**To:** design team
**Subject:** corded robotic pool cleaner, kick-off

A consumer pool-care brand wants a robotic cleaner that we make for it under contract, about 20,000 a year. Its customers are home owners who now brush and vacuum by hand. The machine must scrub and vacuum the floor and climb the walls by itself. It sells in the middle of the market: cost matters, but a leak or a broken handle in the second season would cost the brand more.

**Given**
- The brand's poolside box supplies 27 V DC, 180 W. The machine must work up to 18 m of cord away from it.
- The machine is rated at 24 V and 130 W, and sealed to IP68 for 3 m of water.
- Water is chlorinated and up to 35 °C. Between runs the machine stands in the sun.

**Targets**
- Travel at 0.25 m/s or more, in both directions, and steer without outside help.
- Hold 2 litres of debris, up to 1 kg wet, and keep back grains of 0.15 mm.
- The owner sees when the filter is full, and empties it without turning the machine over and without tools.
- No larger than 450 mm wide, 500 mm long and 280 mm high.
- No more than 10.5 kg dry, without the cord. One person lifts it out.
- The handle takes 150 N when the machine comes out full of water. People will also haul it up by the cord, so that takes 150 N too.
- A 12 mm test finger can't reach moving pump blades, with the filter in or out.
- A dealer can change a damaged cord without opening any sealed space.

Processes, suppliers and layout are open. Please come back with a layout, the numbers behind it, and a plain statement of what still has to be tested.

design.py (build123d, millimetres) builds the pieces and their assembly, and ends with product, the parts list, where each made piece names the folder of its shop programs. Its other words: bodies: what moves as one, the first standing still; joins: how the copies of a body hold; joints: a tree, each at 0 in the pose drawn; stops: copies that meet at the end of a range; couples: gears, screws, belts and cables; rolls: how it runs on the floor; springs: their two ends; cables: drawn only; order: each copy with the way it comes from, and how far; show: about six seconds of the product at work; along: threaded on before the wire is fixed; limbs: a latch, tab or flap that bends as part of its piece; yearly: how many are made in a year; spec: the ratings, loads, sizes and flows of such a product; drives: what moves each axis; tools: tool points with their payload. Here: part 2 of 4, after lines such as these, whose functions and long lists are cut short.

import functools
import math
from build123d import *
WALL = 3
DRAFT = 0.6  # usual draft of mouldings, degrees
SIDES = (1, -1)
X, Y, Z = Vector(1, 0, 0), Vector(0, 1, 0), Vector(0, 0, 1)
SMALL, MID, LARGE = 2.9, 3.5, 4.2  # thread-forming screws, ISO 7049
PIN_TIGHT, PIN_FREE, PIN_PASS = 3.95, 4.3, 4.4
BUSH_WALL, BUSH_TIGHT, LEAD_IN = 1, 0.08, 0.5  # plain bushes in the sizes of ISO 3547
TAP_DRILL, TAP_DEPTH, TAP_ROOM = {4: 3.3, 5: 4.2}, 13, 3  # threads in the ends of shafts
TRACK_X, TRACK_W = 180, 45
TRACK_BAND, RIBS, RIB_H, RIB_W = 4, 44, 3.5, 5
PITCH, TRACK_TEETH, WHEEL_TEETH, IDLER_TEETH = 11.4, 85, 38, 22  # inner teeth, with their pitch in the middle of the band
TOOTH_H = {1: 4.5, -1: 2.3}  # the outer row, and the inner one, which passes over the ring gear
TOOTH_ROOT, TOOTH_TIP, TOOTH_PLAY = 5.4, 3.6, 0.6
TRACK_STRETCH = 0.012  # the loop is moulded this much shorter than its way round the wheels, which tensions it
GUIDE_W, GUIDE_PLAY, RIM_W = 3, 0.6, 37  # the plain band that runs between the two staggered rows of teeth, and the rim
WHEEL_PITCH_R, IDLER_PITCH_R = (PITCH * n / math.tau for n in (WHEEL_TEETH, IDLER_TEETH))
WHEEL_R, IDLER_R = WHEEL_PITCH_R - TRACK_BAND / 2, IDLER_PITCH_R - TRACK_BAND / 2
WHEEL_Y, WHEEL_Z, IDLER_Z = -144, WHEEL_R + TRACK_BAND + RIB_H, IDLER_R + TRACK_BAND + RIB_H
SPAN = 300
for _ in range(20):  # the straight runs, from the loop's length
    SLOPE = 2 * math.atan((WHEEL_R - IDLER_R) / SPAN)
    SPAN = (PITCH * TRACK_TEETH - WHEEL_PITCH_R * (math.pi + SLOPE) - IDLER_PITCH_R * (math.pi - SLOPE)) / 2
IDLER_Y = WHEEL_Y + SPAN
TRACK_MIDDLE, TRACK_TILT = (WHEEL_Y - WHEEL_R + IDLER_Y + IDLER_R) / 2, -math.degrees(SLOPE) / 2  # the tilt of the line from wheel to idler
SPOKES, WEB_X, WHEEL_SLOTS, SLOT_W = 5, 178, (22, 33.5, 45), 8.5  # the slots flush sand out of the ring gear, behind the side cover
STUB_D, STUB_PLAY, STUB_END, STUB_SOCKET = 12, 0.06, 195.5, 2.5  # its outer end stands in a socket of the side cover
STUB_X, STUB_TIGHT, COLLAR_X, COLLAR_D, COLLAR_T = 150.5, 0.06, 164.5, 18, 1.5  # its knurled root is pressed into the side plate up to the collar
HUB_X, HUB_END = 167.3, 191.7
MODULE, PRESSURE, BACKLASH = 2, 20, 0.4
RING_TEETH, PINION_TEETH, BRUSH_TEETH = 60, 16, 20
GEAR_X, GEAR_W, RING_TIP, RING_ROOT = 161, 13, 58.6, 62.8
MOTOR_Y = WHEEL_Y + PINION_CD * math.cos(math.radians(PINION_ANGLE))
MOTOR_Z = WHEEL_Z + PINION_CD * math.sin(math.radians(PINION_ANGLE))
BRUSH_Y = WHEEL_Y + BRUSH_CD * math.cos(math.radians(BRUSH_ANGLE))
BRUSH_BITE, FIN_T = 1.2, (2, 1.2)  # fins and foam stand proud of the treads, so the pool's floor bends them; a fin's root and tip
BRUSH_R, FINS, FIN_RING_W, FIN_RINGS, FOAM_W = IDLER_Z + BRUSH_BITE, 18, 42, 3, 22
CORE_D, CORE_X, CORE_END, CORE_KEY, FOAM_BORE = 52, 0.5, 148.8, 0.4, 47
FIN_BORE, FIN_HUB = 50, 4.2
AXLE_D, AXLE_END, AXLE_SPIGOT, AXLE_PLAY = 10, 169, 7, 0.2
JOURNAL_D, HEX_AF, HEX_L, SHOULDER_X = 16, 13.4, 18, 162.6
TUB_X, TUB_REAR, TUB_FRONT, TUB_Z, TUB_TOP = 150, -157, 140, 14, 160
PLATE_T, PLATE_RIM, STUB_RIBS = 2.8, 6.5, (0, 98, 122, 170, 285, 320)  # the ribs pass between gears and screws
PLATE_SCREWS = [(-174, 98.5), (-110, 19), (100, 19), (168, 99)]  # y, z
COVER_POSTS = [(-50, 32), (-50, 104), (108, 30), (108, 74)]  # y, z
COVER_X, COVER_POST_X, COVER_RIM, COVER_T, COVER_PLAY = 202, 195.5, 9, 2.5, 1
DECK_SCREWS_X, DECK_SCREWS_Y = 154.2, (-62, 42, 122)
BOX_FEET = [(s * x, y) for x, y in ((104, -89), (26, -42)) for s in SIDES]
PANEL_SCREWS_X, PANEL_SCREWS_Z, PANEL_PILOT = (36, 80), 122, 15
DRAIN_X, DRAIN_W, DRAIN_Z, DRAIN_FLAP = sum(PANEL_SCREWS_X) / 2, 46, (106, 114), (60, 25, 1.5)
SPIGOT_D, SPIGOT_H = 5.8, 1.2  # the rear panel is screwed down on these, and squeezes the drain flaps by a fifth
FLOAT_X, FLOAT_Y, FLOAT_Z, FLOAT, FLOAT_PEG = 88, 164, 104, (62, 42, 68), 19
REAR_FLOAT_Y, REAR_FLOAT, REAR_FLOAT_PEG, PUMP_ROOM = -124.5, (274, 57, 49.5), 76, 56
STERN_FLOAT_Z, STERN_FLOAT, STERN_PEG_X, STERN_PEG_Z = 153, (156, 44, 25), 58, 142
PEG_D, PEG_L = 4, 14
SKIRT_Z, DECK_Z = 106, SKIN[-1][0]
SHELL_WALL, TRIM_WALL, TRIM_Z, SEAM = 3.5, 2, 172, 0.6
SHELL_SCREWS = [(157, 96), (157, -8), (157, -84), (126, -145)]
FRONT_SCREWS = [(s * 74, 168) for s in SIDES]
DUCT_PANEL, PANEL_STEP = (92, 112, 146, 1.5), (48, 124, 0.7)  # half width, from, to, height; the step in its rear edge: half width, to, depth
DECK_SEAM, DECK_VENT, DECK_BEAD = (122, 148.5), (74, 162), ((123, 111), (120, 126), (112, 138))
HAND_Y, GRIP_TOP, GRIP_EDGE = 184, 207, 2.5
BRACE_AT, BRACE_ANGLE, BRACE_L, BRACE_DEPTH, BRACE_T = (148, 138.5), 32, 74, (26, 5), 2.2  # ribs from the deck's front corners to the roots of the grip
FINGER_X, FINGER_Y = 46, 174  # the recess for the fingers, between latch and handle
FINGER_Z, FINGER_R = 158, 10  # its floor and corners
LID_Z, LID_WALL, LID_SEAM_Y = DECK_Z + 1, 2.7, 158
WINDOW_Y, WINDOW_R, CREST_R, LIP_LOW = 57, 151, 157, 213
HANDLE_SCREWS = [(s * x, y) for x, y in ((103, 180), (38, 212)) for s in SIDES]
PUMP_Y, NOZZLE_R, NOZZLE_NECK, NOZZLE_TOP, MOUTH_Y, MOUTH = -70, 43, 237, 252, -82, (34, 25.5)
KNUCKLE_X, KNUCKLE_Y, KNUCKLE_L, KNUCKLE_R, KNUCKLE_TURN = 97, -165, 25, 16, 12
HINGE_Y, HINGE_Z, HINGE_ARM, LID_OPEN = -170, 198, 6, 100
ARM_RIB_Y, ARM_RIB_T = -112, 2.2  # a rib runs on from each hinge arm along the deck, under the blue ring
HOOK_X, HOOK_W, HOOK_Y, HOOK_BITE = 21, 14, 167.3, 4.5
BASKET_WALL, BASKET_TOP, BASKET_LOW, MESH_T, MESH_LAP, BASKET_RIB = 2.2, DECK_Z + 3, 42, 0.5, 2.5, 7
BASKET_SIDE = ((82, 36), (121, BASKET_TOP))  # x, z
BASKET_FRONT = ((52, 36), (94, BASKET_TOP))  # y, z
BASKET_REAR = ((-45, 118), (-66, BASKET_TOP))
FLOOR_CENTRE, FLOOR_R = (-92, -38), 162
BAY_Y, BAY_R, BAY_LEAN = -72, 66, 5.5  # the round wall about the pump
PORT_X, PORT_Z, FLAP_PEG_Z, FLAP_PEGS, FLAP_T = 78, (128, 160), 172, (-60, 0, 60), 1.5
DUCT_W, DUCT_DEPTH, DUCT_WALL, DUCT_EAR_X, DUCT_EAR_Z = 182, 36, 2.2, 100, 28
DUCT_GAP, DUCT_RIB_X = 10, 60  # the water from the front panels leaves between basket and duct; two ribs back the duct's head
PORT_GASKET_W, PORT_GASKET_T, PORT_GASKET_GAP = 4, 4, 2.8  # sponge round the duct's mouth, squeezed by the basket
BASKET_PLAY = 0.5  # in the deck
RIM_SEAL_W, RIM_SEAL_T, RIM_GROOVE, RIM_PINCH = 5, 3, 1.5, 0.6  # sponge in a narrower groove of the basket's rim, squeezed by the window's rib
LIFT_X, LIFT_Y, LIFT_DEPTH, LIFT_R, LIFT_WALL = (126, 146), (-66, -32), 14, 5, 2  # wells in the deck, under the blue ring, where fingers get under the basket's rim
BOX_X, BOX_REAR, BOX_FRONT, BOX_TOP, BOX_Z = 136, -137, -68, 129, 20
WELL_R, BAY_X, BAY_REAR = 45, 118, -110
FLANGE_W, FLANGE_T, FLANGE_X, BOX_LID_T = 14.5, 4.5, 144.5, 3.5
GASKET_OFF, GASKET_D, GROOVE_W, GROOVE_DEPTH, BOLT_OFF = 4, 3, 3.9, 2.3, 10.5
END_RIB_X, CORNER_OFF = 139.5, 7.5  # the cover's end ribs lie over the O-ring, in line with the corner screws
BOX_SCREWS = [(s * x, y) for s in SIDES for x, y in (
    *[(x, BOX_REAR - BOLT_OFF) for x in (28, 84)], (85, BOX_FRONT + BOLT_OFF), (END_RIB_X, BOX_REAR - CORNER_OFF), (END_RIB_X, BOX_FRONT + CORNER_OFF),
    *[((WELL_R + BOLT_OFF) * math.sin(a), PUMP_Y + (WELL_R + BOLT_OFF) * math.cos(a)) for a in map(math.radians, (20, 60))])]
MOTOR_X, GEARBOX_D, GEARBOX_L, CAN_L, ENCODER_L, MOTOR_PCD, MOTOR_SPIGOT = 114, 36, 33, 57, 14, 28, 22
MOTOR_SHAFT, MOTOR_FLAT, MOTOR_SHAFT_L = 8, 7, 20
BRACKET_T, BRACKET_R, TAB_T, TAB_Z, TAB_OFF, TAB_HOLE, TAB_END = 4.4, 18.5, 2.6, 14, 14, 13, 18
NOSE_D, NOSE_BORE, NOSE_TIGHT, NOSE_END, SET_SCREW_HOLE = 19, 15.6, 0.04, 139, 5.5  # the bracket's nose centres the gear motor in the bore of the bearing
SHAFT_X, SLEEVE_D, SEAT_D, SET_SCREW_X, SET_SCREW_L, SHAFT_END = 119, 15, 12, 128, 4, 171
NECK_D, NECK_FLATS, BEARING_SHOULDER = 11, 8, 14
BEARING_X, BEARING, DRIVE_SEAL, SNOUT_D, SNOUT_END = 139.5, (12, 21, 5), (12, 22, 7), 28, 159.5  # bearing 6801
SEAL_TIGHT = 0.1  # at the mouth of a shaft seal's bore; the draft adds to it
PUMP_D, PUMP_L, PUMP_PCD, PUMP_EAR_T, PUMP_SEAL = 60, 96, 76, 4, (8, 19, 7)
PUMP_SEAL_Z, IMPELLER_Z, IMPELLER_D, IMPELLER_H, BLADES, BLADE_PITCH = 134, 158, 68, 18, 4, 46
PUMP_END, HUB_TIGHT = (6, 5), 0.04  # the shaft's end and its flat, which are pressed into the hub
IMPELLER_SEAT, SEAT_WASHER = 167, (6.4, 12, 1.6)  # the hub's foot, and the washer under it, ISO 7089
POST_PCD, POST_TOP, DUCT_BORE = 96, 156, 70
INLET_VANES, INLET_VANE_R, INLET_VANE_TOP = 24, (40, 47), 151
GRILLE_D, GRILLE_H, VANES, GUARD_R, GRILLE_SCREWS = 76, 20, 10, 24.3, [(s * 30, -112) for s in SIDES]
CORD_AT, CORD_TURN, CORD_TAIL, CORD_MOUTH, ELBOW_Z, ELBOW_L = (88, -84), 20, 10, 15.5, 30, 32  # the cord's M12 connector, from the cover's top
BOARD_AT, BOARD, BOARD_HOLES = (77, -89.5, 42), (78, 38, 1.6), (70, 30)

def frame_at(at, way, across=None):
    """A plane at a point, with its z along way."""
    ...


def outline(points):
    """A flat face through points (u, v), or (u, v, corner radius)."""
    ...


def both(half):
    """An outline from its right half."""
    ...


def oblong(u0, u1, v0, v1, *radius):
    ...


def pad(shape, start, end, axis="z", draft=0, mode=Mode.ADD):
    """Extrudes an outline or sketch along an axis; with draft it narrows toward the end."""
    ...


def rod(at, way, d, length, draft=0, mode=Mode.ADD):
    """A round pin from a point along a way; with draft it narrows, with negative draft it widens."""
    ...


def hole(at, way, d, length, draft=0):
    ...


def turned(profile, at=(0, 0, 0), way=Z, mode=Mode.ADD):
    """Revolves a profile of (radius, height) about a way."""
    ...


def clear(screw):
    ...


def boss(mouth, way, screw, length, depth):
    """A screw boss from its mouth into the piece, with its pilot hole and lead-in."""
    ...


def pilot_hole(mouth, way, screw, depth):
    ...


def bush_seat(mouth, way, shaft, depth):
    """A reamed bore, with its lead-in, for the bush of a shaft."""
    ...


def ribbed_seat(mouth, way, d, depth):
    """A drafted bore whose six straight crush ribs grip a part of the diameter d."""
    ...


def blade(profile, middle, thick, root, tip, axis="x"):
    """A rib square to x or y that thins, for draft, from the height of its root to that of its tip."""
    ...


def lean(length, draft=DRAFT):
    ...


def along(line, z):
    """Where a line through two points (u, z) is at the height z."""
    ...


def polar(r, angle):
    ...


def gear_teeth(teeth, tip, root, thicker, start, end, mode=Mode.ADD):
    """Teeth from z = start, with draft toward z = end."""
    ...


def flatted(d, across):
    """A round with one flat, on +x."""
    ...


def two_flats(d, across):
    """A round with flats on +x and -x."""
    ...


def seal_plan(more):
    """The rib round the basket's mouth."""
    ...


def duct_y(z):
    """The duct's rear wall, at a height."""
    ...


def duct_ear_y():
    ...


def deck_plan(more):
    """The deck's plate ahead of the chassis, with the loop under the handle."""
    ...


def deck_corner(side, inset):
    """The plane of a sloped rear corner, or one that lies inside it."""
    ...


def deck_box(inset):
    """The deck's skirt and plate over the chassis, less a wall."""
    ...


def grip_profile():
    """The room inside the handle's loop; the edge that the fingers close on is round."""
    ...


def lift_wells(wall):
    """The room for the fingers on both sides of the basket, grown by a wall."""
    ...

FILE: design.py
def make_deck():
    under, turn = DECK_Z - WALL, math.radians(LID_OPEN)
    stop = lambda back: (HINGE_Y - back * math.cos(turn) + (HINGE_Z - LID_Z) * math.sin(turn), HINGE_Z - back * math.sin(turn) - (HINGE_Z - LID_Z) * math.cos(turn))
    half, panel_from, panel_to, panel_h = DUCT_PANEL
    with BuildPart() as hand:
        hand_hole = oblong(-120, 120, HAND_Y, 230)
        pad(hand_hole, under - 1, GRIP_TOP + 1)
        pad(oblong(-FINGER_X, FINGER_X, FINGER_Y, HAND_Y + 2 * FINGER_R, FINGER_R), under - 1, GRIP_TOP + 1)
        turned(grip_profile(), (0, WINDOW_Y, 0), mode=Mode.INTERSECT)
    with BuildPart() as grip:
        turned([(WINDOW_R - 2.5, DECK_Z - 1), (WINDOW_R + 1.4, DECK_Z - 1), (WINDOW_R + 1.1, GRIP_TOP), (WINDOW_R - 2.5, GRIP_TOP)], (0, WINDOW_Y, 0))
        turned(grip_profile(), (0, WINDOW_Y, 0), mode=Mode.SUBTRACT)
        pad(oblong(-130, 130, LID_SEAM_Y + 3, 230), under, GRIP_TOP + 1, draft=2, mode=Mode.INTERSECT)
    with BuildPart() as brace:
        root, tip = (under - depth for depth in BRACE_DEPTH)
        blade([(0, under + 1), (0, root), (BRACE_L, tip), (BRACE_L, under + 1)], 0, BRACE_T, DECK_Z, root - 1, "y")
    with BuildSketch() as beads:
        for s in SIDES:
            SlotArc(Edge.make_three_point_arc(*[(s * x, y) for x, y in DECK_BEAD]), 2)
    with BuildSketch() as mouth:
        gap = BASKET_WALL + BASKET_PLAY
        add(outline(both([(along(BASKET_SIDE, DECK_Z) + gap, along(BASKET_FRONT, DECK_Z) + gap, 1),
                          (along(BASKET_SIDE, DECK_Z) + gap, along(BASKET_REAR, DECK_Z) - gap, 1)])))
        with Locations((0, BAY_Y + 0.3)):
            Circle(BAY_R - gap, mode=Mode.SUBTRACT)
    with BuildPart() as deck:
        add(deck_box(0))
        add(deck_box(WALL), mode=Mode.SUBTRACT)
        add(lift_wells(LIFT_WALL))
        add(lift_wells(0), mode=Mode.SUBTRACT)
        pad(deck_plan(0), under, DECK_Z)
        add(hand.part, mode=Mode.SUBTRACT)
        add(grip.part)
        pad(oblong(-half, half, panel_from, panel_to, 2), DECK_Z, DECK_Z + panel_h, draft=20)
        step_x, step_to, step = PANEL_STEP
        pad(oblong(-step_x, step_x, panel_from - 2, step_to, 2), DECK_Z + panel_h, DECK_Z + panel_h - step, draft=20, mode=Mode.SUBTRACT)
        pad(oblong(-DECK_SEAM[0], DECK_SEAM[0], DECK_SEAM[1] - SEAM, DECK_SEAM[1] + SEAM), DECK_Z, DECK_Z - SEAM, draft=20, mode=Mode.SUBTRACT)
        hole((*DECK_VENT, DECK_Z), -Z, 2.5, WALL)
        pad(beads.sketch, DECK_Z, DECK_Z + 1)
        pad(mouth.sketch, under - 1, DECK_Z + 1, mode=Mode.SUBTRACT)
        hole((0, PUMP_Y, under - 1), Z, DUCT_BORE + 5.6, WALL + 2)
        for x, y in GRILLE_SCREWS:
            rod((x, y, under), -Z, 2.2 * SMALL, 7, DRAFT)
            pilot_hole((x, y, DECK_Z), -Z, SMALL, 8.5)
        for x, y in HANDLE_SCREWS:  # cups that sink the screws' heads
            rod((x, y, DECK_Z - 1), Z, 10.6, WALL + 1, 2)
            hole((x, y, under), Z, 7.4, WALL + 0.3, 2)
        for x, y in HANDLE_SCREWS + FRONT_SCREWS:
            hole((x, y, under - 1), Z, clear(MID), 2 * WALL + 1)
        for s in SIDES:
            rod((s * REAR_FLOAT_PEG, REAR_FLOAT_Y, under - PEG_L), Z, PEG_D, PEG_L + 1, -1)
            pad(oblong(s * HOOK_X - HOOK_W / 2 - 1.5, s * HOOK_X + HOOK_W / 2 + 1.5, HOOK_Y - 0.3, HOOK_Y + 12), under - 1, DECK_Z + 1, mode=Mode.SUBTRACT)
            for x in (54, 92, 114):  # ribs under the overhang carry the handle
                blade([(TUB_FRONT - 1, under + 1), (TUB_FRONT - 1, under - 14), (HAND_Y - 14.4, under - 3), (HAND_Y - 14, under + 1)], s * x, 2.2, DECK_Z, under - 15)
            with Locations(Location((s * BRACE_AT[0], BRACE_AT[1]), 90 + s * (90 - BRACE_ANGLE))):
                add(brace.part)
            fillet(deck.edges().sort_by_distance((s * (BRACE_AT[0] - 2 * BRACE_T), TUB_FRONT, (root + under) / 2))[0], WALL / 2)  # rounds the nook by the wall
            for y in DECK_SCREWS_Y:
                pad([(s * (TUB_X - 2), y - 6), (s * (DECK_SCREWS_X + 4.5), y - 4.5, 3), (s * (DECK_SCREWS_X + 4.5), y + 4.5, 3), (s * (TUB_X - 2), y + 6)], TUB_TOP,
                    TUB_TOP + WALL)
                hole((s * DECK_SCREWS_X, y, TUB_TOP), Z, clear(MID), WALL)
            for y in (-86, 104):  # pilots that drop inside the chassis's rim
                blade([(s * x, z) for x, z in ((TUB_X - 2.7, under + 1), (TUB_X - 2.7, TUB_TOP - 2), (TUB_X - 4, TUB_TOP - 5), (TUB_X - 5, TUB_TOP - 5),
                                               (TUB_X - 6, under + 1))], y, 2.4, DECK_Z, TUB_TOP - 6, "y")
            top = DECK_Z - SHELL_WALL
            for x, y in SHELL_SCREWS[:-1]:
                pad(oblong(s * (TUB_X - 2), s * x, y - 1.3, y + 1.3), TUB_TOP, top, draft=DRAFT)
                boss((s * x, y, top), -Z, MID, top - TUB_TOP, top - TUB_TOP + 1)
            x, y = SHELL_SCREWS[-1]
            boss((s * x, y, top), -Z, MID, 13.5, 11.5)
            shoulder = (HINGE_Y + 8, HINGE_Z + 2.5)
            arm = [(TUB_REAR + 1, TUB_TOP), (TUB_REAR - 1, TUB_TOP), stop(13), stop(5.5), (HINGE_Y, HINGE_Z - 4.2), (HINGE_Y, HINGE_Z + 4.2),
                   shoulder, (TUB_REAR + 8, DECK_Z - 1), (TUB_REAR + 2, DECK_Z - 1)]
            pad(arm, s * (KNUCKLE_X - HINGE_ARM / 2), s * (KNUCKLE_X + HINGE_ARM / 2), "x")
            blade([(shoulder[0], DECK_Z - 1), shoulder, (ARM_RIB_Y, DECK_Z + 0.5), (ARM_RIB_Y, DECK_Z - 1)], s * KNUCKLE_X, ARM_RIB_T, DECK_Z - 1, HINGE_Z + 3)
            rod((s * (KNUCKLE_X - HINGE_ARM / 2), HINGE_Y, HINGE_Z), X * s, 8.4, HINGE_ARM)
            hole((s * (KNUCKLE_X - HINGE_ARM / 2), HINGE_Y, HINGE_Z), X * s, PIN_FREE, HINGE_ARM)
    return deck.part


def side_plate_outline(inset):
    nose = 36
    return offset(outline([(BRUSH_Y - nose, 10, 30), (IDLER_Y + nose, 10, 30), (IDLER_Y + nose, 72, 14), (182, 108, 8), (MOTOR_Y + 46, 134, 12),
                           (MOTOR_Y + 20, TUB_TOP - 1, 5),
                           (MOTOR_Y - 22, TUB_TOP - 1, 5), (-186, 106, 10), (BRUSH_Y - nose, 72, 14)]), -inset, mode=Mode.PRIVATE)


@functools.cache
def make_right_side_plate():
    """z runs outward from the chassis's side."""
    out = lambda x: x - TUB_X
    seat, low, under_rim = out(COLLAR_X), PLATE_RIM - 0.7, out(TRACK_X - RIM_W / 2) - 1.2
    with BuildPart() as tall:
        blade([(8, 1), (69, 1), (68.8, low), (63, low), (60, under_rim), (RING_TIP - 3, under_rim), (RING_TIP - 12, seat - 0.5), (8, seat - 0.3)], 0, 2.4, 0, seat, "y")
    with BuildPart() as short:
        blade([(JOURNAL_D / 2 + 2, 1), (56, 1), (55.8, low), (JOURNAL_D / 2 + 2, low)], 0, 2.2, 0, seat, "y")
    with BuildPart() as ribs:  # they carry the overhung wheel and idler
        with Locations([Location((WHEEL_Y, WHEEL_Z), angle) for angle in STUB_RIBS]):
            add(tall.part)
        with Locations((IDLER_Y, IDLER_Z)), PolarLocations(0, 4, 55):
            add(short.part)
        pad(side_plate_outline(1), 0, seat, draft=1, mode=Mode.INTERSECT)
    with BuildPart() as plate:
        pad(side_plate_outline(0), 0, PLATE_RIM, draft=1)
        pad(side_plate_outline(2), PLATE_RIM, PLATE_T, draft=1, mode=Mode.SUBTRACT)
        for y, z in ((-75, 128), (-20, 124), (30, 118), (80, 113), (135, 107)):
            pad(oblong(y - 0.9, y + 0.9, 11, z + 3), PLATE_T - 1, PLATE_RIM - 0.5, draft=1)
        add(ribs.part)
        for y in (BRUSH_Y, IDLER_Y):
            rod((y, IDLER_Z, 1), Z, JOURNAL_D + 8, out(GEAR_X) - 1, 1)
            bush_seat((y, IDLER_Z, out(GEAR_X)), -Z, JOURNAL_D, out(GEAR_X))
        rod((WHEEL_Y, WHEEL_Z, 1), Z, STUB_D + 10, seat - 1, 1)
        bush_seat((WHEEL_Y, WHEEL_Z, seat), -Z, STUB_D, seat)  # takes the stub's root
        turned([(0, 0), (SNOUT_D / 2 + 0.3, 0), (SNOUT_D / 2, 0.3), (SNOUT_D / 2, PLATE_T), (0, PLATE_T)], (MOTOR_Y, MOTOR_Z, 0),
               mode=Mode.SUBTRACT)  # centres the pinion in the ring gear
        for y, z in PLATE_SCREWS:
            hole((y, z, -1), Z, clear(LARGE), 10)
        for y, z in COVER_POSTS:
            rod((y, z, out(COVER_POST_X)), -Z, 2.3 * MID, out(COVER_POST_X) - 1, -1)
            hole((y, z, 0), Z, 5.4, out(COVER_POST_X) - 14, 1.2)
            pilot_hole((y, z, out(COVER_POST_X)), -Z, MID, 15)
    return plate.part


def make_left_side_plate():
    right = make_right_side_plate()
    with BuildPart() as plate:
        add(mirror(right, Plane.XY, mode=Mode.PRIVATE))
    return plate.part


def cover_rim_outline(inset):
    """The rim stands between the wheels, inside the track's teeth."""
    with BuildSketch() as plan:
        add(track_outline(-TOOTH_H[1] - 3.5 - inset))
        for y, z, r in ((WHEEL_Y, WHEEL_Z, WHEEL_R), (IDLER_Y, IDLER_Z, IDLER_R)):
            with Locations((y, z)):
                Circle(r + 2.5 + inset, mode=Mode.SUBTRACT)
        add(outline(oblong(WHEEL_Y + 50 + inset, IDLER_Y - 34 - inset, 0, 200)), mode=Mode.INTERSECT)
    return plan.face()


def side_cover(side):
    """It shuts in wheels and gears, keeps the track by the ends of its teeth and steadies the stub.
    z = 0 is the outer face; the rim points to -z on the right, to +z on the left."""
    seat, inward = COVER_X - COVER_POST_X, Z * -side
    stub, r = COVER_X - STUB_END, STUB_D / 2 + 0.05
    with BuildPart() as cover:
        pad(as_moulded(track_outline(-COVER_PLAY)), -side * COVER_T, 0, draft=2)
        pad(cover_rim_outline(0), -side * COVER_T, -side * COVER_RIM, draft=2)
        pad(cover_rim_outline(2.2), -side * COVER_RIM, -side * COVER_T, draft=2, mode=Mode.SUBTRACT)
        for y, z, radius in ((WHEEL_Y, WHEEL_Z, WHEEL_R - 16), (IDLER_Y, IDLER_Z, IDLER_R - 14)):
            turned([(radius - 2.5, 0), (radius, 0), (radius - 0.6, 0.8), (radius - 1.9, 0.8)], (y, z, 0), inward, Mode.SUBTRACT)  # rings over the wheels
        turned([(0, 1), (r + 3, 1), (r + 2.6, stub + STUB_SOCKET), (r + 0.4, stub + STUB_SOCKET), (r, stub + STUB_SOCKET - 0.4), (r, stub), (0, stub)],
               (WHEEL_Y, WHEEL_Z, 0), inward)
        hole((WHEEL_Y, WHEEL_Z, 0), inward, 11.2, stub - COVER_T, 5)
        hole((WHEEL_Y, WHEEL_Z, 0), inward, 5.4, stub)
        for k in range(5):
            pad([(-22 + 24 * k + u, v + (2 - k) * (4.2 if v > 60 else 0)) for u, v in ((0, 34), (8, 34), (18, 88), (10, 88))], 0, -side * 0.8, draft=20,
                mode=Mode.SUBTRACT)  # flutes
        for y, z in COVER_POSTS:
            rod((y, z, -side), inward, 13.5, seat - 1, 5)
            hole((y, z, 0), inward, 8.6, seat - 2.5, 5)
            hole((y, z, 0), inward, clear(MID), 10)
    return cover.part


def make_right_side_cover():
    return side_cover(1)


def make_left_side_cover():
    return side_cover(-1)


FRONT_LEAN = math.degrees(math.atan((BASKET_FRONT[1][0] - BASKET_FRONT[0][0]) / (BASKET_FRONT[1][1] - BASKET_FRONT[0][1])))
DUCT_PLACE = Pos(0, duct_y(TUB_Z + WALL), TUB_Z + WALL) * Rot(-FRONT_LEAN + DRAFT, 0, 0)
PORT_MIDDLE, PORT_H = sum(PORT_Z) / 2, (PORT_Z[1] - PORT_Z[0]) / math.cos(math.radians(FRONT_LEAN))
GASKET_PLACE = Location(Plane(origin=(0, along(BASKET_FRONT, PORT_MIDDLE), PORT_MIDDLE), x_dir=X, z_dir=(0, *polar(1, 180 - FRONT_LEAN))).offset(-BASKET_WALL - PORT_GASKET_GAP))


def spout_outline(out):
    """The duct's mouth, which faces the basket's port, grown by out."""
    return oblong(-PORT_X - out, PORT_X + out, -PORT_H / 2 - out, PORT_H / 2 + out, 2 + out)


def make_intake_duct():
    """z runs up the duct, from the foot of its rear wall. Its head is closed, and a spout reaches back to the basket."""
    level = lambda z: Plane(DUCT_PLACE.inverse() * Pos(0, 0, z))
    mouth = DUCT_PLACE.inverse() * GASKET_PLACE
    head, reach = mouth.position.Z + PORT_H / 2 + PORT_GASKET_W + 1, DUCT_GAP - PORT_GASKET_GAP
    with BuildPart() as spout:
        pad(spout_outline(PORT_GASKET_W), 0, -reach - 1, draft=-1.5)
    with BuildPart() as bore:
        pad(spout_outline(0), 0, -reach - DUCT_WALL - 1, draft=1.5)
    with BuildPart() as duct:
        pad(oblong(-DUCT_W / 2, DUCT_W / 2, 0, DUCT_DEPTH, 5), -1, head, draft=DRAFT)
        add(mouth * spout.part)
        for s in SIDES:
            with BuildSketch(level(DUCT_EAR_Z)):
                add(outline([(s * (DUCT_W / 2 - 2), duct_ear_y() - 9), (s * (DUCT_EAR_X + 6), duct_ear_y() - 6, 4), (s * (DUCT_EAR_X + 6), duct_ear_y() + 6, 4),
                             (s * (DUCT_W / 2 - 2), duct_ear_y() + 9)]))
            extrude(amount=2.5, dir=Z)
            hole((DUCT_PLACE.inverse() * Pos(s * DUCT_EAR_X, duct_ear_y(), DUCT_EAR_Z + 1.2)).position - Z * 4, Z, MID + 0.9, 8)
        pad(oblong(-DUCT_W / 2 + DUCT_WALL, DUCT_W / 2 - DUCT_WALL, DUCT_WALL, DUCT_DEPTH - DUCT_WALL, 5 - DUCT_WALL), -1, head - DUCT_WALL, draft=DRAFT, mode=Mode.SUBTRACT)
        add(mouth * bore.part, mode=Mode.SUBTRACT)
        split(bisect_by=level(TUB_Z + WALL), keep=Keep.TOP)  # the foot is screwed down on the floor, round its collar
    return duct.part


def make_port_gasket():
    with BuildPart() as gasket:
        pad(spout_outline(PORT_GASKET_W), 0, PORT_GASKET_T)
        pad(spout_outline(0), 0, PORT_GASKET_T, mode=Mode.SUBTRACT)
    return gasket.part


def make_drain_flap():
    w, h, t = DRAIN_FLAP
    with BuildPart() as flap:
        pad(oblong(-w / 2, w / 2, 6 - h, 6, 3), 0, t)
        for x in PANEL_SCREWS_X:
            hole((x - DRAIN_X, 0, 0), Z, SPIGOT_D + 0.2, t)
    return flap.part


def make_float():
    w, d, h = FLOAT
    with BuildPart() as block:
        pad(oblong(-w / 2, w / 2, -d / 2, d / 2, 6), 0, h, draft=2)
        fillet(block.edges().group_by(Axis.Z)[-1], 3)
        for e in SIDES:
            hole((e * FLOAT_PEG, 0, 0), Z, PEG_D, PEG_L + 2, 1)
    return block.part


def make_stern_float():
    """It stands on the chassis's rear wall, behind the vent; z points aft and y up."""
    w, h, d = STERN_FLOAT
    with BuildPart() as block:
        pad(oblong(-w / 2, w / 2, -h / 2, h / 2, 6), 0, d, draft=2)
        fillet(block.edges().group_by(Axis.Z)[-1], 3)
        for s in SIDES:
            hole((s * STERN_PEG_X, STERN_PEG_Z - STERN_FLOAT_Z, 0), Z, PEG_D, PEG_L + 2, 1)
    return block.part


def make_rear_float():
    """It hangs under the deck, behind the pump, and comes away with the deck."""
    (w, d, h), top = REAR_FLOAT, DECK_Z - WALL
    with BuildSketch() as plan:
        add(outline(oblong(-w / 2, w / 2, REAR_FLOAT_Y - d / 2, REAR_FLOAT_Y + d / 2, 6)))
        with Locations((0, PUMP_Y)):
            Circle(PUMP_ROOM, mode=Mode.SUBTRACT)
        fillet([v for v in plan.vertices() if abs(v.X) < PUMP_ROOM], 5)
    with BuildPart() as block:
        pad(plan.sketch, top - h, top, draft=1.5)
        for s in SIDES:
            split(bisect_by=deck_corner(s, 12), keep=Keep.BOTTOM)  # clears the bosses of the shells' rear screws
            hole((s * REAR_FLOAT_PEG, REAR_FLOAT_Y, top), -Z, PEG_D, PEG_L + 2, 1)
    return block.part


# ---------------------------------------------------------------- tracks, wheels and brushes

def track_outline(out):
    """The loop round wheel and idler, out from the band's inside; u is y, v is z."""
    top = 90 - math.degrees(SLOPE)
    on = lambda y, z, r, angle: Vector(y, z) + Vector(polar(r + out, angle))
    wheel, idler = (WHEEL_Y, WHEEL_Z, WHEEL_R), (IDLER_Y, IDLER_Z, IDLER_R)
    with BuildSketch() as loop:
        with BuildLine():
            Line(on(*wheel, -90), on(*idler, -90))
            ThreePointArc(on(*idler, -90), on(*idler, 0), on(*idler, top))
            Line(on(*idler, top), on(*wheel, top))
            ThreePointArc(on(*wheel, top), on(*wheel, 180), on(*wheel, -90))
        make_face()
    return loop.face()


def on_track(s):
    """A place on the band's inside, s along its middle from under the wheel, forward along the floor; its y points outward."""
    bend = IDLER_PITCH_R * (math.pi - SLOPE)
    if s < SPAN:
        centre, r, angle, run = (WHEEL_Y, WHEEL_Z), WHEEL_R, -90, s
    elif s < SPAN + bend:
        centre, r, angle, run = (IDLER_Y, IDLER_Z), IDLER_R, -90 + math.degrees((s - SPAN) / IDLER_PITCH_R), 0
    elif s < 2 * SPAN + bend:
        centre, r, angle, run = (IDLER_Y, IDLER_Z), IDLER_R, 90 - math.degrees(SLOPE), s - SPAN - bend
    else:
        centre, r, angle, run = (WHEEL_Y, WHEEL_Z), WHEEL_R, 90 - math.degrees(SLOPE - (s - 2 * SPAN - bend) / WHEEL_PITCH_R), 0
    return Pos(*centre) * Rot(0, 0, angle - 90) * Pos(-run, r)


def tooth_row(side):
    """Both rows are symmetric about the line from wheel to idler."""
    behind_wheel = TRACK_TEETH * PITCH - WHEEL_PITCH_R * (math.pi + SLOPE) / 2
    return [on_track((behind_wheel + (k + (side < 0) / 2) * PITCH) % (TRACK_TEETH * PITCH)) for k in range(TRACK_TEETH)]


def as_moulded(shape):
    """From the track's fitted length to its free one, about the middle of its lower run."""
    return scale(shape, 1 / (1 + TRACK_STRETCH), about=(TRACK_MIDDLE, 0, 0), mode=Mode.PRIVATE)


def make_track():
    """In the plane of y and z, its width along its own z, the deep teeth toward +z. It has its free length, so its ends lie in the rims that stretch it."""
    with BuildPart() as band:
        pad(track_outline(TRACK_BAND), -TRACK_W / 2, TRACK_W / 2)
        chamfer(band.edges().filter_by(Axis.Z, reverse=True), 1.2)
        pad(track_outline(0), -TRACK_W, TRACK_W, mode=Mode.SUBTRACT)
    with BuildPart() as rib:
        pad(both([(RIB_W / 2 + 0.3, TRACK_BAND - 1.5), (RIB_W / 2 - 0.5, TRACK_BAND + RIB_H)]), -TRACK_W / 2, TRACK_W / 2)
        pad([(TRACK_BAND - 2, -TRACK_W / 2 + 0.3), (TRACK_BAND + RIB_H + 1, -TRACK_W / 2 + 2.5), (TRACK_BAND + RIB_H + 1, TRACK_W / 2 - 2.5),
             (TRACK_BAND - 2, TRACK_W / 2 - 0.3)], -RIB_W, RIB_W, "x", mode=Mode.INTERSECT)
    with BuildPart() as track:
        add(band.part)
        for s in SIDES:
            with BuildPart(mode=Mode.PRIVATE) as tooth:
                pad(both([(TOOTH_ROOT / 2 + 0.3, 0.9), (TOOTH_TIP / 2, -TOOTH_H[s])]), s * (GUIDE_W / 2 + GUIDE_PLAY), s * (RIM_W / 2 - 1))
            with Locations(tooth_row(s)):
                add(tooth.part)
        with Locations([on_track((k + 0.25) * PITCH * TRACK_TEETH / RIBS) for k in range(RIBS)]):
            add(rib.part)
        add(as_moulded(track.part), mode=Mode.REPLACE)
    return track.part


def toothed_rim(r, teeth, depths, inside):
    """A rim about z = 0 with two rows of pockets for the track's teeth; inside is its bore's profile."""
    w = RIM_W / 2
    turned([*inside, (r - lean(w), w), (r, GUIDE_W / 2), (r, -GUIDE_W / 2), (r - lean(w), -w)])
    for s in SIDES:
        deep = r - depths[s] - 0.15
        with BuildPart() as pocket:
            pad([(deep - lean(w), e * (TOOTH_TIP / 2 + TOOTH_PLAY)) for e in SIDES] + [(r + 1, e * (TOOTH_ROOT / 2 + TOOTH_PLAY + 0.6)) for e in SIDES[::-1]], s * w,
                s * GUIDE_W / 2, draft=DRAFT)
        with PolarLocations(0, teeth, (s < 0) * 180 / teeth):
            add(pocket.part, mode=Mode.SUBTRACT)


def make_drive_wheel():
    """z = 0 is the middle of the track, +z outward."""
    w, web, root, bore = RIM_W / 2, WEB_X - TRACK_X, RING_ROOT, WHEEL_R - TOOTH_H[1] - 2.2
    hub, end, bush = HUB_X - TRACK_X, HUB_END - TRACK_X, STUB_D / 2 + BUSH_WALL
    with BuildPart() as wheel:
        toothed_rim(WHEEL_R, WHEEL_TEETH, TOOTH_H, [(0, -w), (0, web + WALL), (bore - 0.1, web + WALL), (bore + 0.15, w)])
        gear_teeth(RING_TEETH, root, RING_TIP, BACKLASH / 4 + lean(web + w), -w, web, Mode.SUBTRACT)
        turned([(0, hub), (bush + 3, hub), (bush + 3.3, web + 1), (bush + 3, end), (0, end)])
        with BuildPart(mode=Mode.PRIVATE) as ribs:
            for e in SIDES:
                blade([(bush + 1.5, web + 1), (bore + 0.8, web + 1), (bore + 0.8, w - 5), (bore / 2, end - 3), (bush + 1.5, end - 3)], e * 4, 2.2, web, w, "y")
        with PolarLocations(0, SPOKES):
            add(ribs.part)
        with BuildSketch(Plane.XY.offset(web - 1)) as windows:
            for r in WHEEL_SLOTS[::-1]:
                Circle(r + SLOT_W)
                Circle(r, mode=Mode.SUBTRACT)
            with PolarLocations(root / 2, SPOKES):
                Rectangle(root, 18, mode=Mode.SUBTRACT)
            fillet(windows.vertices(), 2.5)
        extrude(amount=WALL + 2, mode=Mode.SUBTRACT)
        bush_seat((0, 0, hub), Z, STUB_D, (end - hub) / 2)
        bush_seat((0, 0, end), -Z, STUB_D, (end - hub) / 2)
    return wheel.part


def hexagon(across):
    with BuildSketch() as sketch:
        RegularPolygon(across / 2, 6, major_radius=False)
    return sketch.face()


def brush_hub(origin):
    """Journal, hexagon and axle bore of gear and idler, for a piece whose z = 0 lies at x = origin."""
    z = lambda x: x - origin
    r, less = JOURNAL_D / 2 - 0.1, lean(SHOULDER_X - CORE_END)
    turned([(0, z(CORE_END)), (r - 0.5, z(CORE_END)), (r - less, z(CORE_END) + 0.5), (r, z(SHOULDER_X)), (r + 1.4, z(SHOULDER_X)), (r + 1.55, z(AXLE_END) + 1),
            (0, z(AXLE_END) + 1)])
    pad(hexagon(HEX_AF), z(CORE_END), z(CORE_END) - HEX_L, draft=DRAFT)
    hole((0, 0, z(AXLE_END)), -Z, AXLE_D + 0.25, AXLE_END - CORE_END + HEX_L + 1, -0.5)
    hole((0, 0, z(AXLE_END) - 1), Z, AXLE_SPIGOT + 0.3, 8)


def make_idler():
    w, web, bore = RIM_W / 2, AXLE_END - TRACK_X, IDLER_R - TOOTH_H[1] - 2.2
    with BuildPart() as idler:
        toothed_rim(IDLER_R, IDLER_TEETH, dict.fromkeys(SIDES, TOOTH_H[1]),
                    [(bore + 0.1, -w), (bore - 0.1, web), (0, web), (0, web + WALL), (bore - 0.1, web + WALL), (bore + 0.2, w)])
        turned([(11, web + 1), (13.6, web + 1), (13.2, w - 3), (11.4, w - 3)])
        with BuildPart(mode=Mode.PRIVATE) as rib:
            pad(oblong(12, bore + 1, -1.2, 1.2), web + 1, w - 5, draft=DRAFT)
        with PolarLocations(0, 6):
            add(rib.part)
        brush_hub(TRACK_X)
    return idler.part


def make_brush_gear():
    """z = 0 is the inner face of the teeth."""
    r, web = MODULE * BRUSH_TEETH / 2, AXLE_END - GEAR_X
    with BuildPart() as gear:
        gear_teeth(BRUSH_TEETH, r + MODULE, r - 1.25 * MODULE, -BACKLASH / 4, 0, GEAR_W)
        hole((0, 0, 0), Z, 2 * r - 10.5, web, 1)
        hole((0, 0, GEAR_W), -Z, 2 * r - 11, GEAR_W - web - WALL, 2)
        brush_hub(GEAR_X)
    return gear.part


def make_pinion():
    """The hub is just shorter than the shaft's flats, so that screw and washer tighten on steel."""
    r, seat, hub = MODULE * PINION_TEETH / 2, SHAFT_END - GEAR_X - 0.1, NECK_D / 2 + 2.3
    with BuildPart() as rib:
        pad(oblong(hub - 1, r - 4.5, -1, 1), 1, seat - 1, draft=DRAFT)
    with BuildPart() as pinion:
        gear_teeth(PINION_TEETH, r + MODULE, r - 1.25 * MODULE, -BACKLASH / 4, 0, GEAR_W)
        turned([(0, GEAR_W), (r - 5, GEAR_W), (r - 5.2, WALL), (hub + 0.1, WALL), (hub, seat), (0, seat)], mode=Mode.SUBTRACT)
        with PolarLocations(0, 4, 45):
            add(rib.part)
        pad(two_flats(NECK_D + 0.32, NECK_FLATS + 0.32), 0, GEAR_W, draft=DRAFT, mode=Mode.SUBTRACT)
        pad(two_flats(NECK_D + 0.9, NECK_FLATS + 0.9), 0, 0.4, draft=45, mode=Mode.SUBTRACT)
    return pinion.part


STUB_ROOT_D = STUB_D + 2 * BUSH_WALL + STUB_TIGHT


def make_stub_axle():
    """z = 0 is the end of the root."""
    root, collar, r = STUB_ROOT_D / 2, COLLAR_D / 2, (STUB_D - STUB_PLAY) / 2
    seat, length = COLLAR_X - STUB_X, STUB_END - STUB_X
    with BuildPart() as stub:
        turned([(0, 0), (root - LEAD_IN, 0), (root, LEAD_IN), (root, seat), (collar, seat), (collar, seat + COLLAR_T), (r, seat + COLLAR_T), (r, length - LEAD_IN),
                (r - LEAD_IN, length), (0, length)])
        tapped((0, 0, length), -Z, 5)
    return stub.part


def tapped(mouth, way, d, depth=TAP_DEPTH):
    """A blind metric thread, with the drill's hole and point beyond it."""
    r, drilled = TAP_DRILL[d] / 2, depth + TAP_ROOM
    turned([(0, 0), (d / 2, 0), (d / 2, depth), (r, depth), (r, drilled), (0, drilled + 0.6 * r)], mouth, way, Mode.SUBTRACT)


def make_brush_axle():
    """It keeps the halves of a roller in line and together; both hubs are free on its spigots."""
    r, spigot, shoulder, end = AXLE_D / 2, AXLE_SPIGOT / 2, AXLE_END - AXLE_PLAY, AXLE_END + WALL + AXLE_PLAY
    half = [(r, shoulder - 0.5), (r - 0.5, shoulder), (spigot, shoulder), (spigot, end - 0.3), (spigot - 0.3, end), (0, end)]
    with BuildPart() as axle:
        turned(half + [(u, -v) for u, v in half[::-1]])
        for s in SIDES:
            tapped((0, 0, s * end), Z * -s, 4)
    return axle.part


def make_brush_core():
    """z = 0 is the robot's middle."""
    r, mid = CORE_D / 2, (CORE_X + CORE_END) / 2
    less, socket = lean(mid, 0.5), CORE_END - HEX_L - 0.5
    with BuildPart() as core:
        turned([(r - less - 0.5, CORE_X), (r - less, CORE_X + 1), (r, mid), (r - less, CORE_END - 1), (r - less - 0.5, CORE_END), (r - less - 2, CORE_END),
                (r - 2 * less - 2, mid + 1.5),
                (9.6, mid + 1.5), (9.6 - less, CORE_END), (6.2, CORE_END), (6.2, socket), (5.7, mid + 3), (AXLE_D / 2 + 0.15, mid + 2), (AXLE_D / 2 + 0.15, mid - 4.5),
                (AXLE_D / 2 + 0.9, mid - 5.5), (8, mid - 5.5), (8.2, mid - 1.5),
                (r - 2 * less - 2, mid - 1.5), (r - less - 2, CORE_X)])
        with BuildPart(mode=Mode.PRIVATE) as rib:
            pad(oblong(8, r - 1.5, -1.4, 1.4), mid, CORE_END - 4, draft=0.5)
        with PolarLocations(0, 3, 30):
            add(rib.part)
        with BuildPart(mode=Mode.PRIVATE) as key:  # bites into the stretched rings
            for end in (CORE_X + 2, CORE_END - 2):
                pad([(r + CORE_KEY, 0), (r + CORE_KEY - 3, 3), (r + CORE_KEY - 3, -3)], mid, end, draft=0.5)
        with PolarLocations(0, 6, 30):
            add(key.part)
        pad(hexagon(HEX_AF - 0.04), CORE_END, socket, draft=DRAFT, mode=Mode.SUBTRACT)
    return core.part

def make_fin_ring():
    r, w, hub, (root, tip) = FIN_BORE / 2, FIN_RING_W / 2 - 0.2, FIN_HUB, (t / 2 for t in FIN_T)
    with BuildPart() as fin:
        for s in SIDES:
            pad([(r + 1, -root), (BRUSH_R, -tip), (BRUSH_R, tip), (r + 1, root)], 0, s * w, draft=0.5)
    with BuildPart() as ring:
        turned([(r + lean(w), -w), (r, 0), (r + lean(w), w), (r + hub - lean(w), w), (r + hub, 0), (r + hub - lean(w), -w)])
        with PolarLocations(0, FINS):
            add(fin.part)
    return ring.part


def make_foam_ring():
    r = FOAM_BORE / 2
    with BuildPart() as ring:
        turned([(r + 0.4, 0), (BRUSH_R, 0), (BRUSH_R - 0.4, FOAM_W, 3), (r, FOAM_W)])
    return ring.part


# ---------------------------------------------------------------- filter basket

BAY_AXIS = Axis((0, BAY_Y, BASKET_TOP), (0, *polar(1, BAY_LEAN - 90)))  # runs downward


def slanted(line, z, out):
    """As along, on a line moved sideways by out."""
    (u0, z0), (u1, z1) = line
    return along(line, z) + out * math.hypot(u1 - u0, z1 - z0) / (z1 - z0)


def floor_z(y):
    return FLOOR_CENTRE[1] + math.sqrt(FLOOR_R ** 2 - (y - FLOOR_CENTRE[0]) ** 2)


def basket_profile(out, top):
    with BuildSketch() as profile:
        low = BASKET_LOW - out
        add(outline([(slanted(BASKET_FRONT, low, out), low), (slanted(BASKET_FRONT, top, out), top), (slanted(BASKET_REAR, top, -out), top),
                     (slanted(BASKET_REAR, low, -out), low)]))
        with Locations(FLOOR_CENTRE):
            Circle(FLOOR_R - out, mode=Mode.SUBTRACT)
    return profile.face()


@functools.cache
def basket_body(out, top=BASKET_TOP + 1):
    """The room in the basket, grown by out."""
    with BuildPart() as body:
        pad(basket_profile(out, top), -140, 140, "x")
        pad(both([(slanted(BASKET_SIDE, z, out), z) for z in (20, top + 1)]), -100, 140, "y", mode=Mode.INTERSECT)
        with Locations(frame_at(BAY_AXIS.position, BAY_AXIS.direction)):
            Cylinder(BAY_R - out, 260, rotation=(0, 0, 90), mode=Mode.SUBTRACT)
    return body.part


@functools.cache
def basket_window(wall, lap):
    """The prism that opens the right-hand window of a wall, grown by lap."""
    rib, bar = BASKET_RIB - lap, 4 - lap
    edge = lambda z: along(BASKET_SIDE, z) - rib
    with BuildPart() as prism:
        if wall == "side":
            pad(basket_profile(-rib, 168 + lap), 72, 200, "x")
        elif wall == "front":
            low, top = 52 - lap, 108 + lap
            pad([(bar, low), (edge(low), low), (edge(top), top), (bar, top)], 50, 200, "y")
        elif wall == "rear":
            low, top = 128 - lap, 178 + lap
            pad([(BAY_R + rib, low), (edge(low), low), (edge(top), top), (BAY_R + rib, top)], -42, -160, "y")
        elif wall == "bay":
            pad(oblong(bar, 52 + lap, 126 - lap, 178 + lap), 8, -160, "y")
        else:
            ys = (44 + lap, 6, -39 - lap)
            with BuildSketch() as plan:
                with BuildLine():
                    ThreePointArc(*[(edge(floor_z(y)), y) for y in ys])
                    Polyline((edge(floor_z(ys[0])), ys[0]), (bar, ys[0]), (bar, ys[-1]), (edge(floor_z(ys[-1])), ys[-1]))
                make_face()
                with Locations((0, BAY_Y + 10)):
                    Circle(BAY_R + rib, mode=Mode.SUBTRACT)
            pad(plan.sketch, 20, 122)
    return prism.part


MESH_WALLS = ("side", "front", "rear", "bay", "floor")


def mesh_face(wall):
    """A panel lies flush in the frame's inner face and laps its window all round."""
    prism = basket_window(wall, MESH_LAP)
    if wall == "bay":  # a plain rectangle, square to the leaning wall
        prism = basket_window(wall, MESH_LAP + 1).rotate(Axis((0, -14, 152), X), BAY_LEAN)
    return max((basket_body(0).shell() & prism).faces(), key=lambda face: face.area)


@functools.cache
def make_mesh(wall, side):
    with BuildPart() as panel:
        if side > 0:
            thicken(mesh_face(wall), MESH_T, clean=False)
        else:
            add(make_mesh(wall, 1).mirror(Plane.YZ), clean=False)
    return panel.part


def make_rim_seal(width=RIM_SEAL_W):
    """z = 0 lies on the floor of the groove in the basket's rim."""
    with BuildPart() as ring:
        pad(seal_plan(width / 2), 0, RIM_SEAL_T)
        pad(seal_plan(-width / 2), 0, RIM_SEAL_T, mode=Mode.SUBTRACT)
    return ring.part


def make_basket_frame():
    with BuildPart() as basket:
        add(basket_body(BASKET_WALL, BASKET_TOP - 1))
        pad(seal_plan(4), DECK_Z, BASKET_TOP)
        add(basket_body(0), mode=Mode.SUBTRACT)
        add(Pos(0, 0, BASKET_TOP - RIM_GROOVE) * make_rim_seal(RIM_SEAL_W - RIM_PINCH), mode=Mode.SUBTRACT)
        for wall in MESH_WALLS:
            add([basket_window(wall, 0), basket_window(wall, 0).mirror(Plane.YZ)], mode=Mode.SUBTRACT)
            add([make_mesh(wall, s) for s in SIDES], mode=Mode.SUBTRACT)
        pad(oblong(-PORT_X, PORT_X, *PORT_Z, 4), 60, 100, "y", mode=Mode.SUBTRACT)
        for x in FLAP_PEGS:
            hole((x, 80, FLAP_PEG_Z - 0.3), Y, 5, 20)
    return basket.part


FLAP_PLACE = Location(Plane(origin=(0, along(BASKET_FRONT, FLAP_PEG_Z), FLAP_PEG_Z), x_dir=X, z_dir=(0, *polar(1, 180 - FRONT_LEAN))))


def make_inlet_flap():
    """z = 0 lies on the basket's front wall; y runs up it."""
    with BuildPart() as flap:
        pad(oblong(-PORT_X - 5, PORT_X + 5, (PORT_Z[0] - 5 - FLAP_PEG_Z) / math.cos(math.radians(FRONT_LEAN)), 6, 4), 0, FLAP_T)
        for x in FLAP_PEGS:
            turned([(0, 0), (2.15, 0), (2.15, BASKET_WALL), (3.1, BASKET_WALL), (3.1, BASKET_WALL + 0.5), (1.5, BASKET_WALL + 3), (0, BASKET_WALL + 3)], (x, 0, 0), -Z)
    return flap.part


# ---------------------------------------------------------------- sealed motor unit

def box_plan(out):
    """The mouth of the motor box, grown by out."""
    with BuildSketch() as plan:
        add(outline(oblong(-BOX_X - out, BOX_X + out, BOX_REAR - out, BOX_FRONT + out, 6 + out)))
        with Locations(Location((0, PUMP_Y), -90)):
            Circle(WELL_R + out)
        fillet([v for v in plan.vertices() if abs(v.X) < WELL_R + out + 1], 18 - out)
    return plan.face()


def flange_plan():
    with BuildSketch() as plan:
        add(box_plan(FLANGE_W))
        add(outline(oblong(-FLANGE_X, FLANGE_X, -200, 0)), mode=Mode.INTERSECT)
    return plan.face()


def box_body(out, top=BOX_TOP):
    """The room in the motor box, grown by out: a trough for the gear motors over a bay for the board, and the pump motor's well."""
    r = MOTOR_Y - BOX_REAR + out
    shelf, floor = MOTOR_Z - r, BOX_Z + WALL - out
    with BuildPart() as levels:
        pad([(BOX_REAR - out - 0.2, top + 1), (BOX_REAR - out + 0.4, shelf, r - 1), (0, shelf), (0, top + 1)], -150, 150, "x")
        pad(oblong(-BAY_X - out - 0.6, BAY_X + out + 0.6, BAY_REAR - out - 0.6, 0, 2 + out), shelf + 1, floor, draft=DRAFT)
    with BuildPart() as body:
        pad(box_plan(out + lean(top - BOX_TOP)), top, 0, draft=DRAFT)
        add(levels.part, mode=Mode.INTERSECT)
    return body.part


def board_screws():
    return [(BOARD_AT[0] + s * BOARD_HOLES[0] / 2, BOARD_AT[1] + e * BOARD_HOLES[1] / 2) for s in SIDES for e in SIDES]


def make_motor_box():
    floor, shelf = BOX_Z + WALL, MOTOR_Z - (MOTOR_Y - BOX_REAR)
    with BuildPart() as groove:
        pad(box_plan(GASKET_OFF + GROOVE_W / 2), BOX_TOP - GROOVE_DEPTH, BOX_TOP + 1)
        pad(box_plan(GASKET_OFF - GROOVE_W / 2), BOX_TOP - GROOVE_DEPTH, BOX_TOP + 1, mode=Mode.SUBTRACT)
    with BuildPart() as inside:
        for s in SIDES:
            for e in SIDES:
                boss((s * (MOTOR_X + TAB_HOLE), MOTOR_Y + e * TAB_OFF, MOTOR_Z + TAB_Z), -Z, MID, 42, 14)
            x = s * (MOTOR_X - GEARBOX_L - CAN_L + 8)  # saddle under the motor's tail
            pad(oblong(x - 1.2, x + 1.2, BOX_REAR - 3, BAY_REAR - 1), shelf - 2, MOTOR_Z - 8, draft=DRAFT)
            hole((x - 3, MOTOR_Y, MOTOR_Z), X, GEARBOX_D + 0.3, 6)
        add(box_body(WALL / 2), mode=Mode.INTERSECT)
    with BuildPart() as box:
        add(box_body(WALL))
        pad(flange_plan(), BOX_TOP - FLANGE_T, BOX_TOP)
        for s in SIDES:
            rod((s * SNOUT_END, MOTOR_Y, MOTOR_Z), X * -s, SNOUT_D - 0.4, SNOUT_END - BOX_X - 1, -0.5)
        add(box_body(0, BOX_TOP + 1), mode=Mode.SUBTRACT)
        add(groove.part, mode=Mode.SUBTRACT)
        add(inside.part)
        seals, r, nose = BEARING_X + BEARING[2] + 0.5, (DRIVE_SEAL[1] - SEAL_TIGHT) / 2, NOSE_D / 2
        for s in SIDES:
            turned([(0, BOX_X - 2), (nose, BOX_X - 2), (nose, seals), (r - lean(2 * DRIVE_SEAL[2], 0.5), seals), (r, SNOUT_END - LEAD_IN), (r + 0.4, SNOUT_END),
                    (0, SNOUT_END)], (0, MOTOR_Y, MOTOR_Z), X * s, Mode.SUBTRACT)
            ribbed_seat((s * seals, MOTOR_Y, MOTOR_Z), X * -s, BEARING[1], seals - BEARING_X)
            for e in SIDES:  # cores out the brackets' posts from below
                hole((s * (MOTOR_X + TAB_HOLE), MOTOR_Y + e * TAB_OFF, MOTOR_Z + TAB_Z - 17), -Z, 3.8, 30, -1)
        for x, y in BOX_SCREWS:
            rod((x, y, BOX_TOP - 1), -Z, 2.2 * MID, 14.5, DRAFT)
            pilot_hole((x, y, BOX_TOP), -Z, MID, 13.5)
        for x, y in BOX_FEET:
            rod((x, y, BOX_Z + 1), Z, 2.2 * LARGE, 17, DRAFT)
            pilot_hole((x, y, BOX_Z), Z, LARGE, 15)
        for x, y in board_screws():
            boss((x, y, BOARD_AT[2]), -Z, SMALL, BOARD_AT[2] - floor + 1, BOARD_AT[2] - floor - 1)
    return box.part


def round_pump(pcd):
    return [(u, PUMP_Y + v) for u, v in (polar(pcd / 2, 45 + 90 * k) for k in range(4))]


def make_motor_cover():
    top, seal_top = BOX_TOP + BOX_LID_T, PUMP_SEAL_Z + 2 * PUMP_SEAL[2] + 0.6
    with BuildPart() as cover:
        pad(flange_plan(), BOX_TOP, top, draft=DRAFT)
        with BuildPart(mode=Mode.PRIVATE) as spigot:
            pad(box_plan(-0.3), BOX_TOP + 1, BOX_TOP - 2, draft=5)
            pad(box_plan(-2), BOX_TOP - 2, BOX_TOP + 1, mode=Mode.SUBTRACT)
            pad(oblong(-MOTOR_X, MOTOR_X, -200, 0), BOX_TOP - 3, BOX_TOP + 2, mode=Mode.INTERSECT)
            pad(oblong(-WELL_R - 20, WELL_R + 20, PUMP_Y - 10, 0), BOX_TOP - 3, BOX_TOP + 2, mode=Mode.SUBTRACT)
        add(spigot.part)
        for y in (MOTOR_Y - 12, MOTOR_Y + 2):
            pad(oblong(-END_RIB_X, END_RIB_X, y - 1.1, y + 1.1), top - 1, top + 6, draft=1)
        for s in SIDES:  # these hold the ends down on the O-ring between the corner screws
            rear, front = BOX_REAR - CORNER_OFF + 4.5, BOX_FRONT + CORNER_OFF - 4.5
            blade([(rear, top - 1), (front, top - 1), (front - 0.2, top + 4), (front - 20, top + 20), (rear + 20, top + 20), (rear + 0.2, top + 4)],
                  s * END_RIB_X, 2.9, top, top + 21)
        with BuildPart(mode=Mode.PRIVATE) as vane:  # with the basket out, these keep fingers from the impeller
            pad(oblong(*INLET_VANE_R, -1.3, 1.3), top - 1, INLET_VANE_TOP, draft=DRAFT)
        with Locations([Location((0, PUMP_Y), angle) for angle in range(0, 360, 360 // INLET_VANES) if angle % 90 != 45]):
            add(vane.part)
        rod((0, PUMP_Y, top - 1), Z, PUMP_SEAL[1] + 7, seal_top - top + 1, 1)
        r = (PUMP_SEAL[1] - SEAL_TIGHT) / 2
        turned([(0, BOX_TOP), (MOTOR_SPIGOT / 2 + 0.4, BOX_TOP), (MOTOR_SPIGOT / 2 + 0.05, BOX_TOP + 0.4), (MOTOR_SPIGOT / 2 + 0.05, BOX_TOP + 2.3), (6, BOX_TOP + 2.3),
                (6, PUMP_SEAL_Z), (r - lean(2 * PUMP_SEAL[2]), PUMP_SEAL_Z), (r, seal_top - 0.6), (r + 0.4, seal_top), (0, seal_top)], (0, PUMP_Y, 0), mode=Mode.SUBTRACT)
        for x, y in round_pump(PUMP_PCD):
            rod((x, y, top - 1), Z, 2.2 * MID, 11, DRAFT)
            pilot_hole((x, y, BOX_TOP), Z, MID, 11)
        for x, y in round_pump(POST_PCD):
            boss((x, y, POST_TOP), -Z, MID, POST_TOP - top + 1, POST_TOP - top - 1)
        for x, y in BOX_SCREWS:
            hole((x, y, BOX_TOP), Z, clear(MID), BOX_LID_T)
        hole((*CORD_AT, BOX_TOP), Z, 16.2, BOX_LID_T)  # panel thread M16 x 1.5
    return cover.part


def make_box_seal():
    """The O-ring as it lies in its groove."""
    path = box_plan(GASKET_OFF).outer_wire()
    with BuildPart() as ring:
        with BuildSketch(Plane(origin=path @ 0, z_dir=path % 0, x_dir=Z)):
            Circle(GASKET_D / 2)
        sweep(path=path)
    return ring.part


def make_motor_bracket():
    """A lantern with crush ribs at both ends, on the gearbox's spigot and in the bore of the bearing; two ears take the torque. z = 0 lies on the gearbox's face; y is up."""
    t, tip, recess, nose, bore = BRACKET_T, NOSE_END - MOTOR_X, 2.6, NOSE_D / 2, NOSE_BORE / 2
    more, web = lean(TAB_HOLE - t, 0.5), nose - TAB_T
    tube = lambda r: [(0, t), (r + lean(tip - t, 0.5), t), (r, tip - 1), (r - LEAD_IN, tip), (0, tip)]
    with BuildSketch() as flange:
        Circle(BRACKET_R)
        add(outline(oblong(-BRACKET_R, BRACKET_R, -2, TAB_Z + TAB_T + 0.5, 1)))
    with BuildSketch() as cross, PolarLocations(0, 2, 45, 180):
        Rectangle(2 * NOSE_D, 2)
    with BuildPart() as ribs:
        turned(tube(nose + NOSE_TIGHT / 2))
        pad(cross.sketch, t, tip, draft=0.5, mode=Mode.INTERSECT)
    with BuildPart() as bracket:
        pad(flange.sketch, 0, t, draft=1)
        turned(tube(nose - 0.25))
        add(ribs.part)
        for s in SIDES:
            pad([(s * x, y) for x, y in ((web, 2), (nose - 0.6, 2), (nose, 6), (nose, TAB_Z - more), (BRACKET_R - 0.3, TAB_Z - more), (BRACKET_R - 0.3, TAB_Z + TAB_T + more),
                                         (web, TAB_Z + TAB_T + more))], t, TAB_END, draft=0.5)
            hole((s * TAB_OFF, TAB_Z - 1, TAB_HOLE), Y, clear(MID), TAB_T + 2)
        ribbed_seat((0, 0, 0), Z, MOTOR_SPIGOT, recess)
        turned([(0, 0), (bore + lean(tip, 0.5), 0), (bore, tip), (0, tip)], mode=Mode.SUBTRACT)
        with PolarLocations(MOTOR_PCD / 2, 4):
            Cylinder(1.65, 2 * t, mode=Mode.SUBTRACT)
        hole((0, 0, SET_SCREW_X - MOTOR_X), Y, SET_SCREW_HOLE, NOSE_D)
    return bracket.part


SHAFT_BORE_L = MOTOR_X + MOTOR_SHAFT_L + 1 - SHAFT_X


def make_output_shaft():
    """z = 0 is the mouth of the sleeve; the set screw faces +x. A cone leads the seals' lips from the neck onto the seat."""
    z = lambda x: x - SHAFT_X
    sleeve, shoulder, seat, neck, bore = SLEEVE_D / 2, BEARING_SHOULDER / 2, SEAT_D / 2, NECK_D / 2, MOTOR_SHAFT / 2
    with BuildPart() as shaft:
        turned([(0, 0), (sleeve - 0.5, 0), (sleeve, 0.5), (sleeve, z(BEARING_X) - sleeve + shoulder), (shoulder, z(BEARING_X)), (seat, z(BEARING_X)),
                (seat, z(GEAR_X) - 1.5), (neck, z(GEAR_X)), (neck, z(SHAFT_END) - 0.5), (neck - 0.5, z(SHAFT_END)), (0, z(SHAFT_END))])
        turned([(0, 0), (bore + 0.4, 0), (bore + 0.01, 0.4), (bore + 0.01, SHAFT_BORE_L), (bore - 0.1, SHAFT_BORE_L), (bore - 0.1, SHAFT_BORE_L + 1),
                (0, SHAFT_BORE_L + 1 + 0.6 * (bore - 0.1))], mode=Mode.SUBTRACT)
        for s in SIDES:
            pad(oblong(s * NECK_FLATS / 2, s * seat, -seat, seat), z(GEAR_X), z(SHAFT_END), mode=Mode.SUBTRACT)
        tapped((0, 0, z(SHAFT_END)), -Z, 4)
        hole((0, 0, z(SET_SCREW_X)), X, 4, sleeve)
    return shaft.part


BLADE_HUB, BLADE_CHORD = 9, ((8, 11), (21, 25), (IMPELLER_D / 2 + 1, 38))  # radius and chord


def blade_section(r, chord, profile):
    """A section of a blade at the radius r; profile is in shares of the chord, and heights from the helix."""
    rise = -BLADE_PITCH / (math.tau * r)  # left-handed: turning anticlockwise from above, it lifts the water
    return Plane.YZ.offset(r) * outline([(f * chord, IMPELLER_H / 2 + f * chord * rise + h if h is not None else -5) for f, h in profile])


def make_impeller():
    """z = 0 is the edge of its skirt; the hub inside it bears on the washer that lies on the shaft's shoulder."""
    with BuildPart() as wing:
        loft([blade_section(r, c, [(-0.5, -0.6), (0, -1.2), (0.5, -0.6), (0.5, 0.6), (0, 1.2), (-0.5, 0.6)]) for r, c in BLADE_CHORD])
        rod((0, 0, 0), Z, IMPELLER_D, IMPELLER_H, mode=Mode.INTERSECT)
    section, seat = lambda more: flatted(*(size + more for size in PUMP_END)), IMPELLER_SEAT - IMPELLER_Z
    with BuildPart() as bore:  # drafted, with four straight crush ribs that grip the shaft over its whole length, two of them on its flat
        pad(section(0.3), seat, IMPELLER_H, draft=DRAFT)
        with Locations([Rot(0, 0, s * angle) for angle in (35, 130) for s in SIDES]):
            Box(PUMP_END[0], 1.1, 3 * IMPELLER_H, align=(Align.MIN, Align.CENTER, Align.CENTER), mode=Mode.SUBTRACT)
        pad(section(-HUB_TIGHT), seat, IMPELLER_H)
        pad(section(0.7), seat, seat + 0.4, draft=45)
    with BuildPart() as impeller:
        turned([(0, seat), (5.3, seat), (5.4, IMPELLER_H - WALL), (BLADE_HUB - 2, IMPELLER_H - WALL), (BLADE_HUB - 1.8, 0), (BLADE_HUB + 0.2, 0), (BLADE_HUB, IMPELLER_H, 2),
                (0, IMPELLER_H)])
        with PolarLocations(0, BLADES):
            add(wing.part)
        add(bore.part, mode=Mode.SUBTRACT)
    return impeller.part
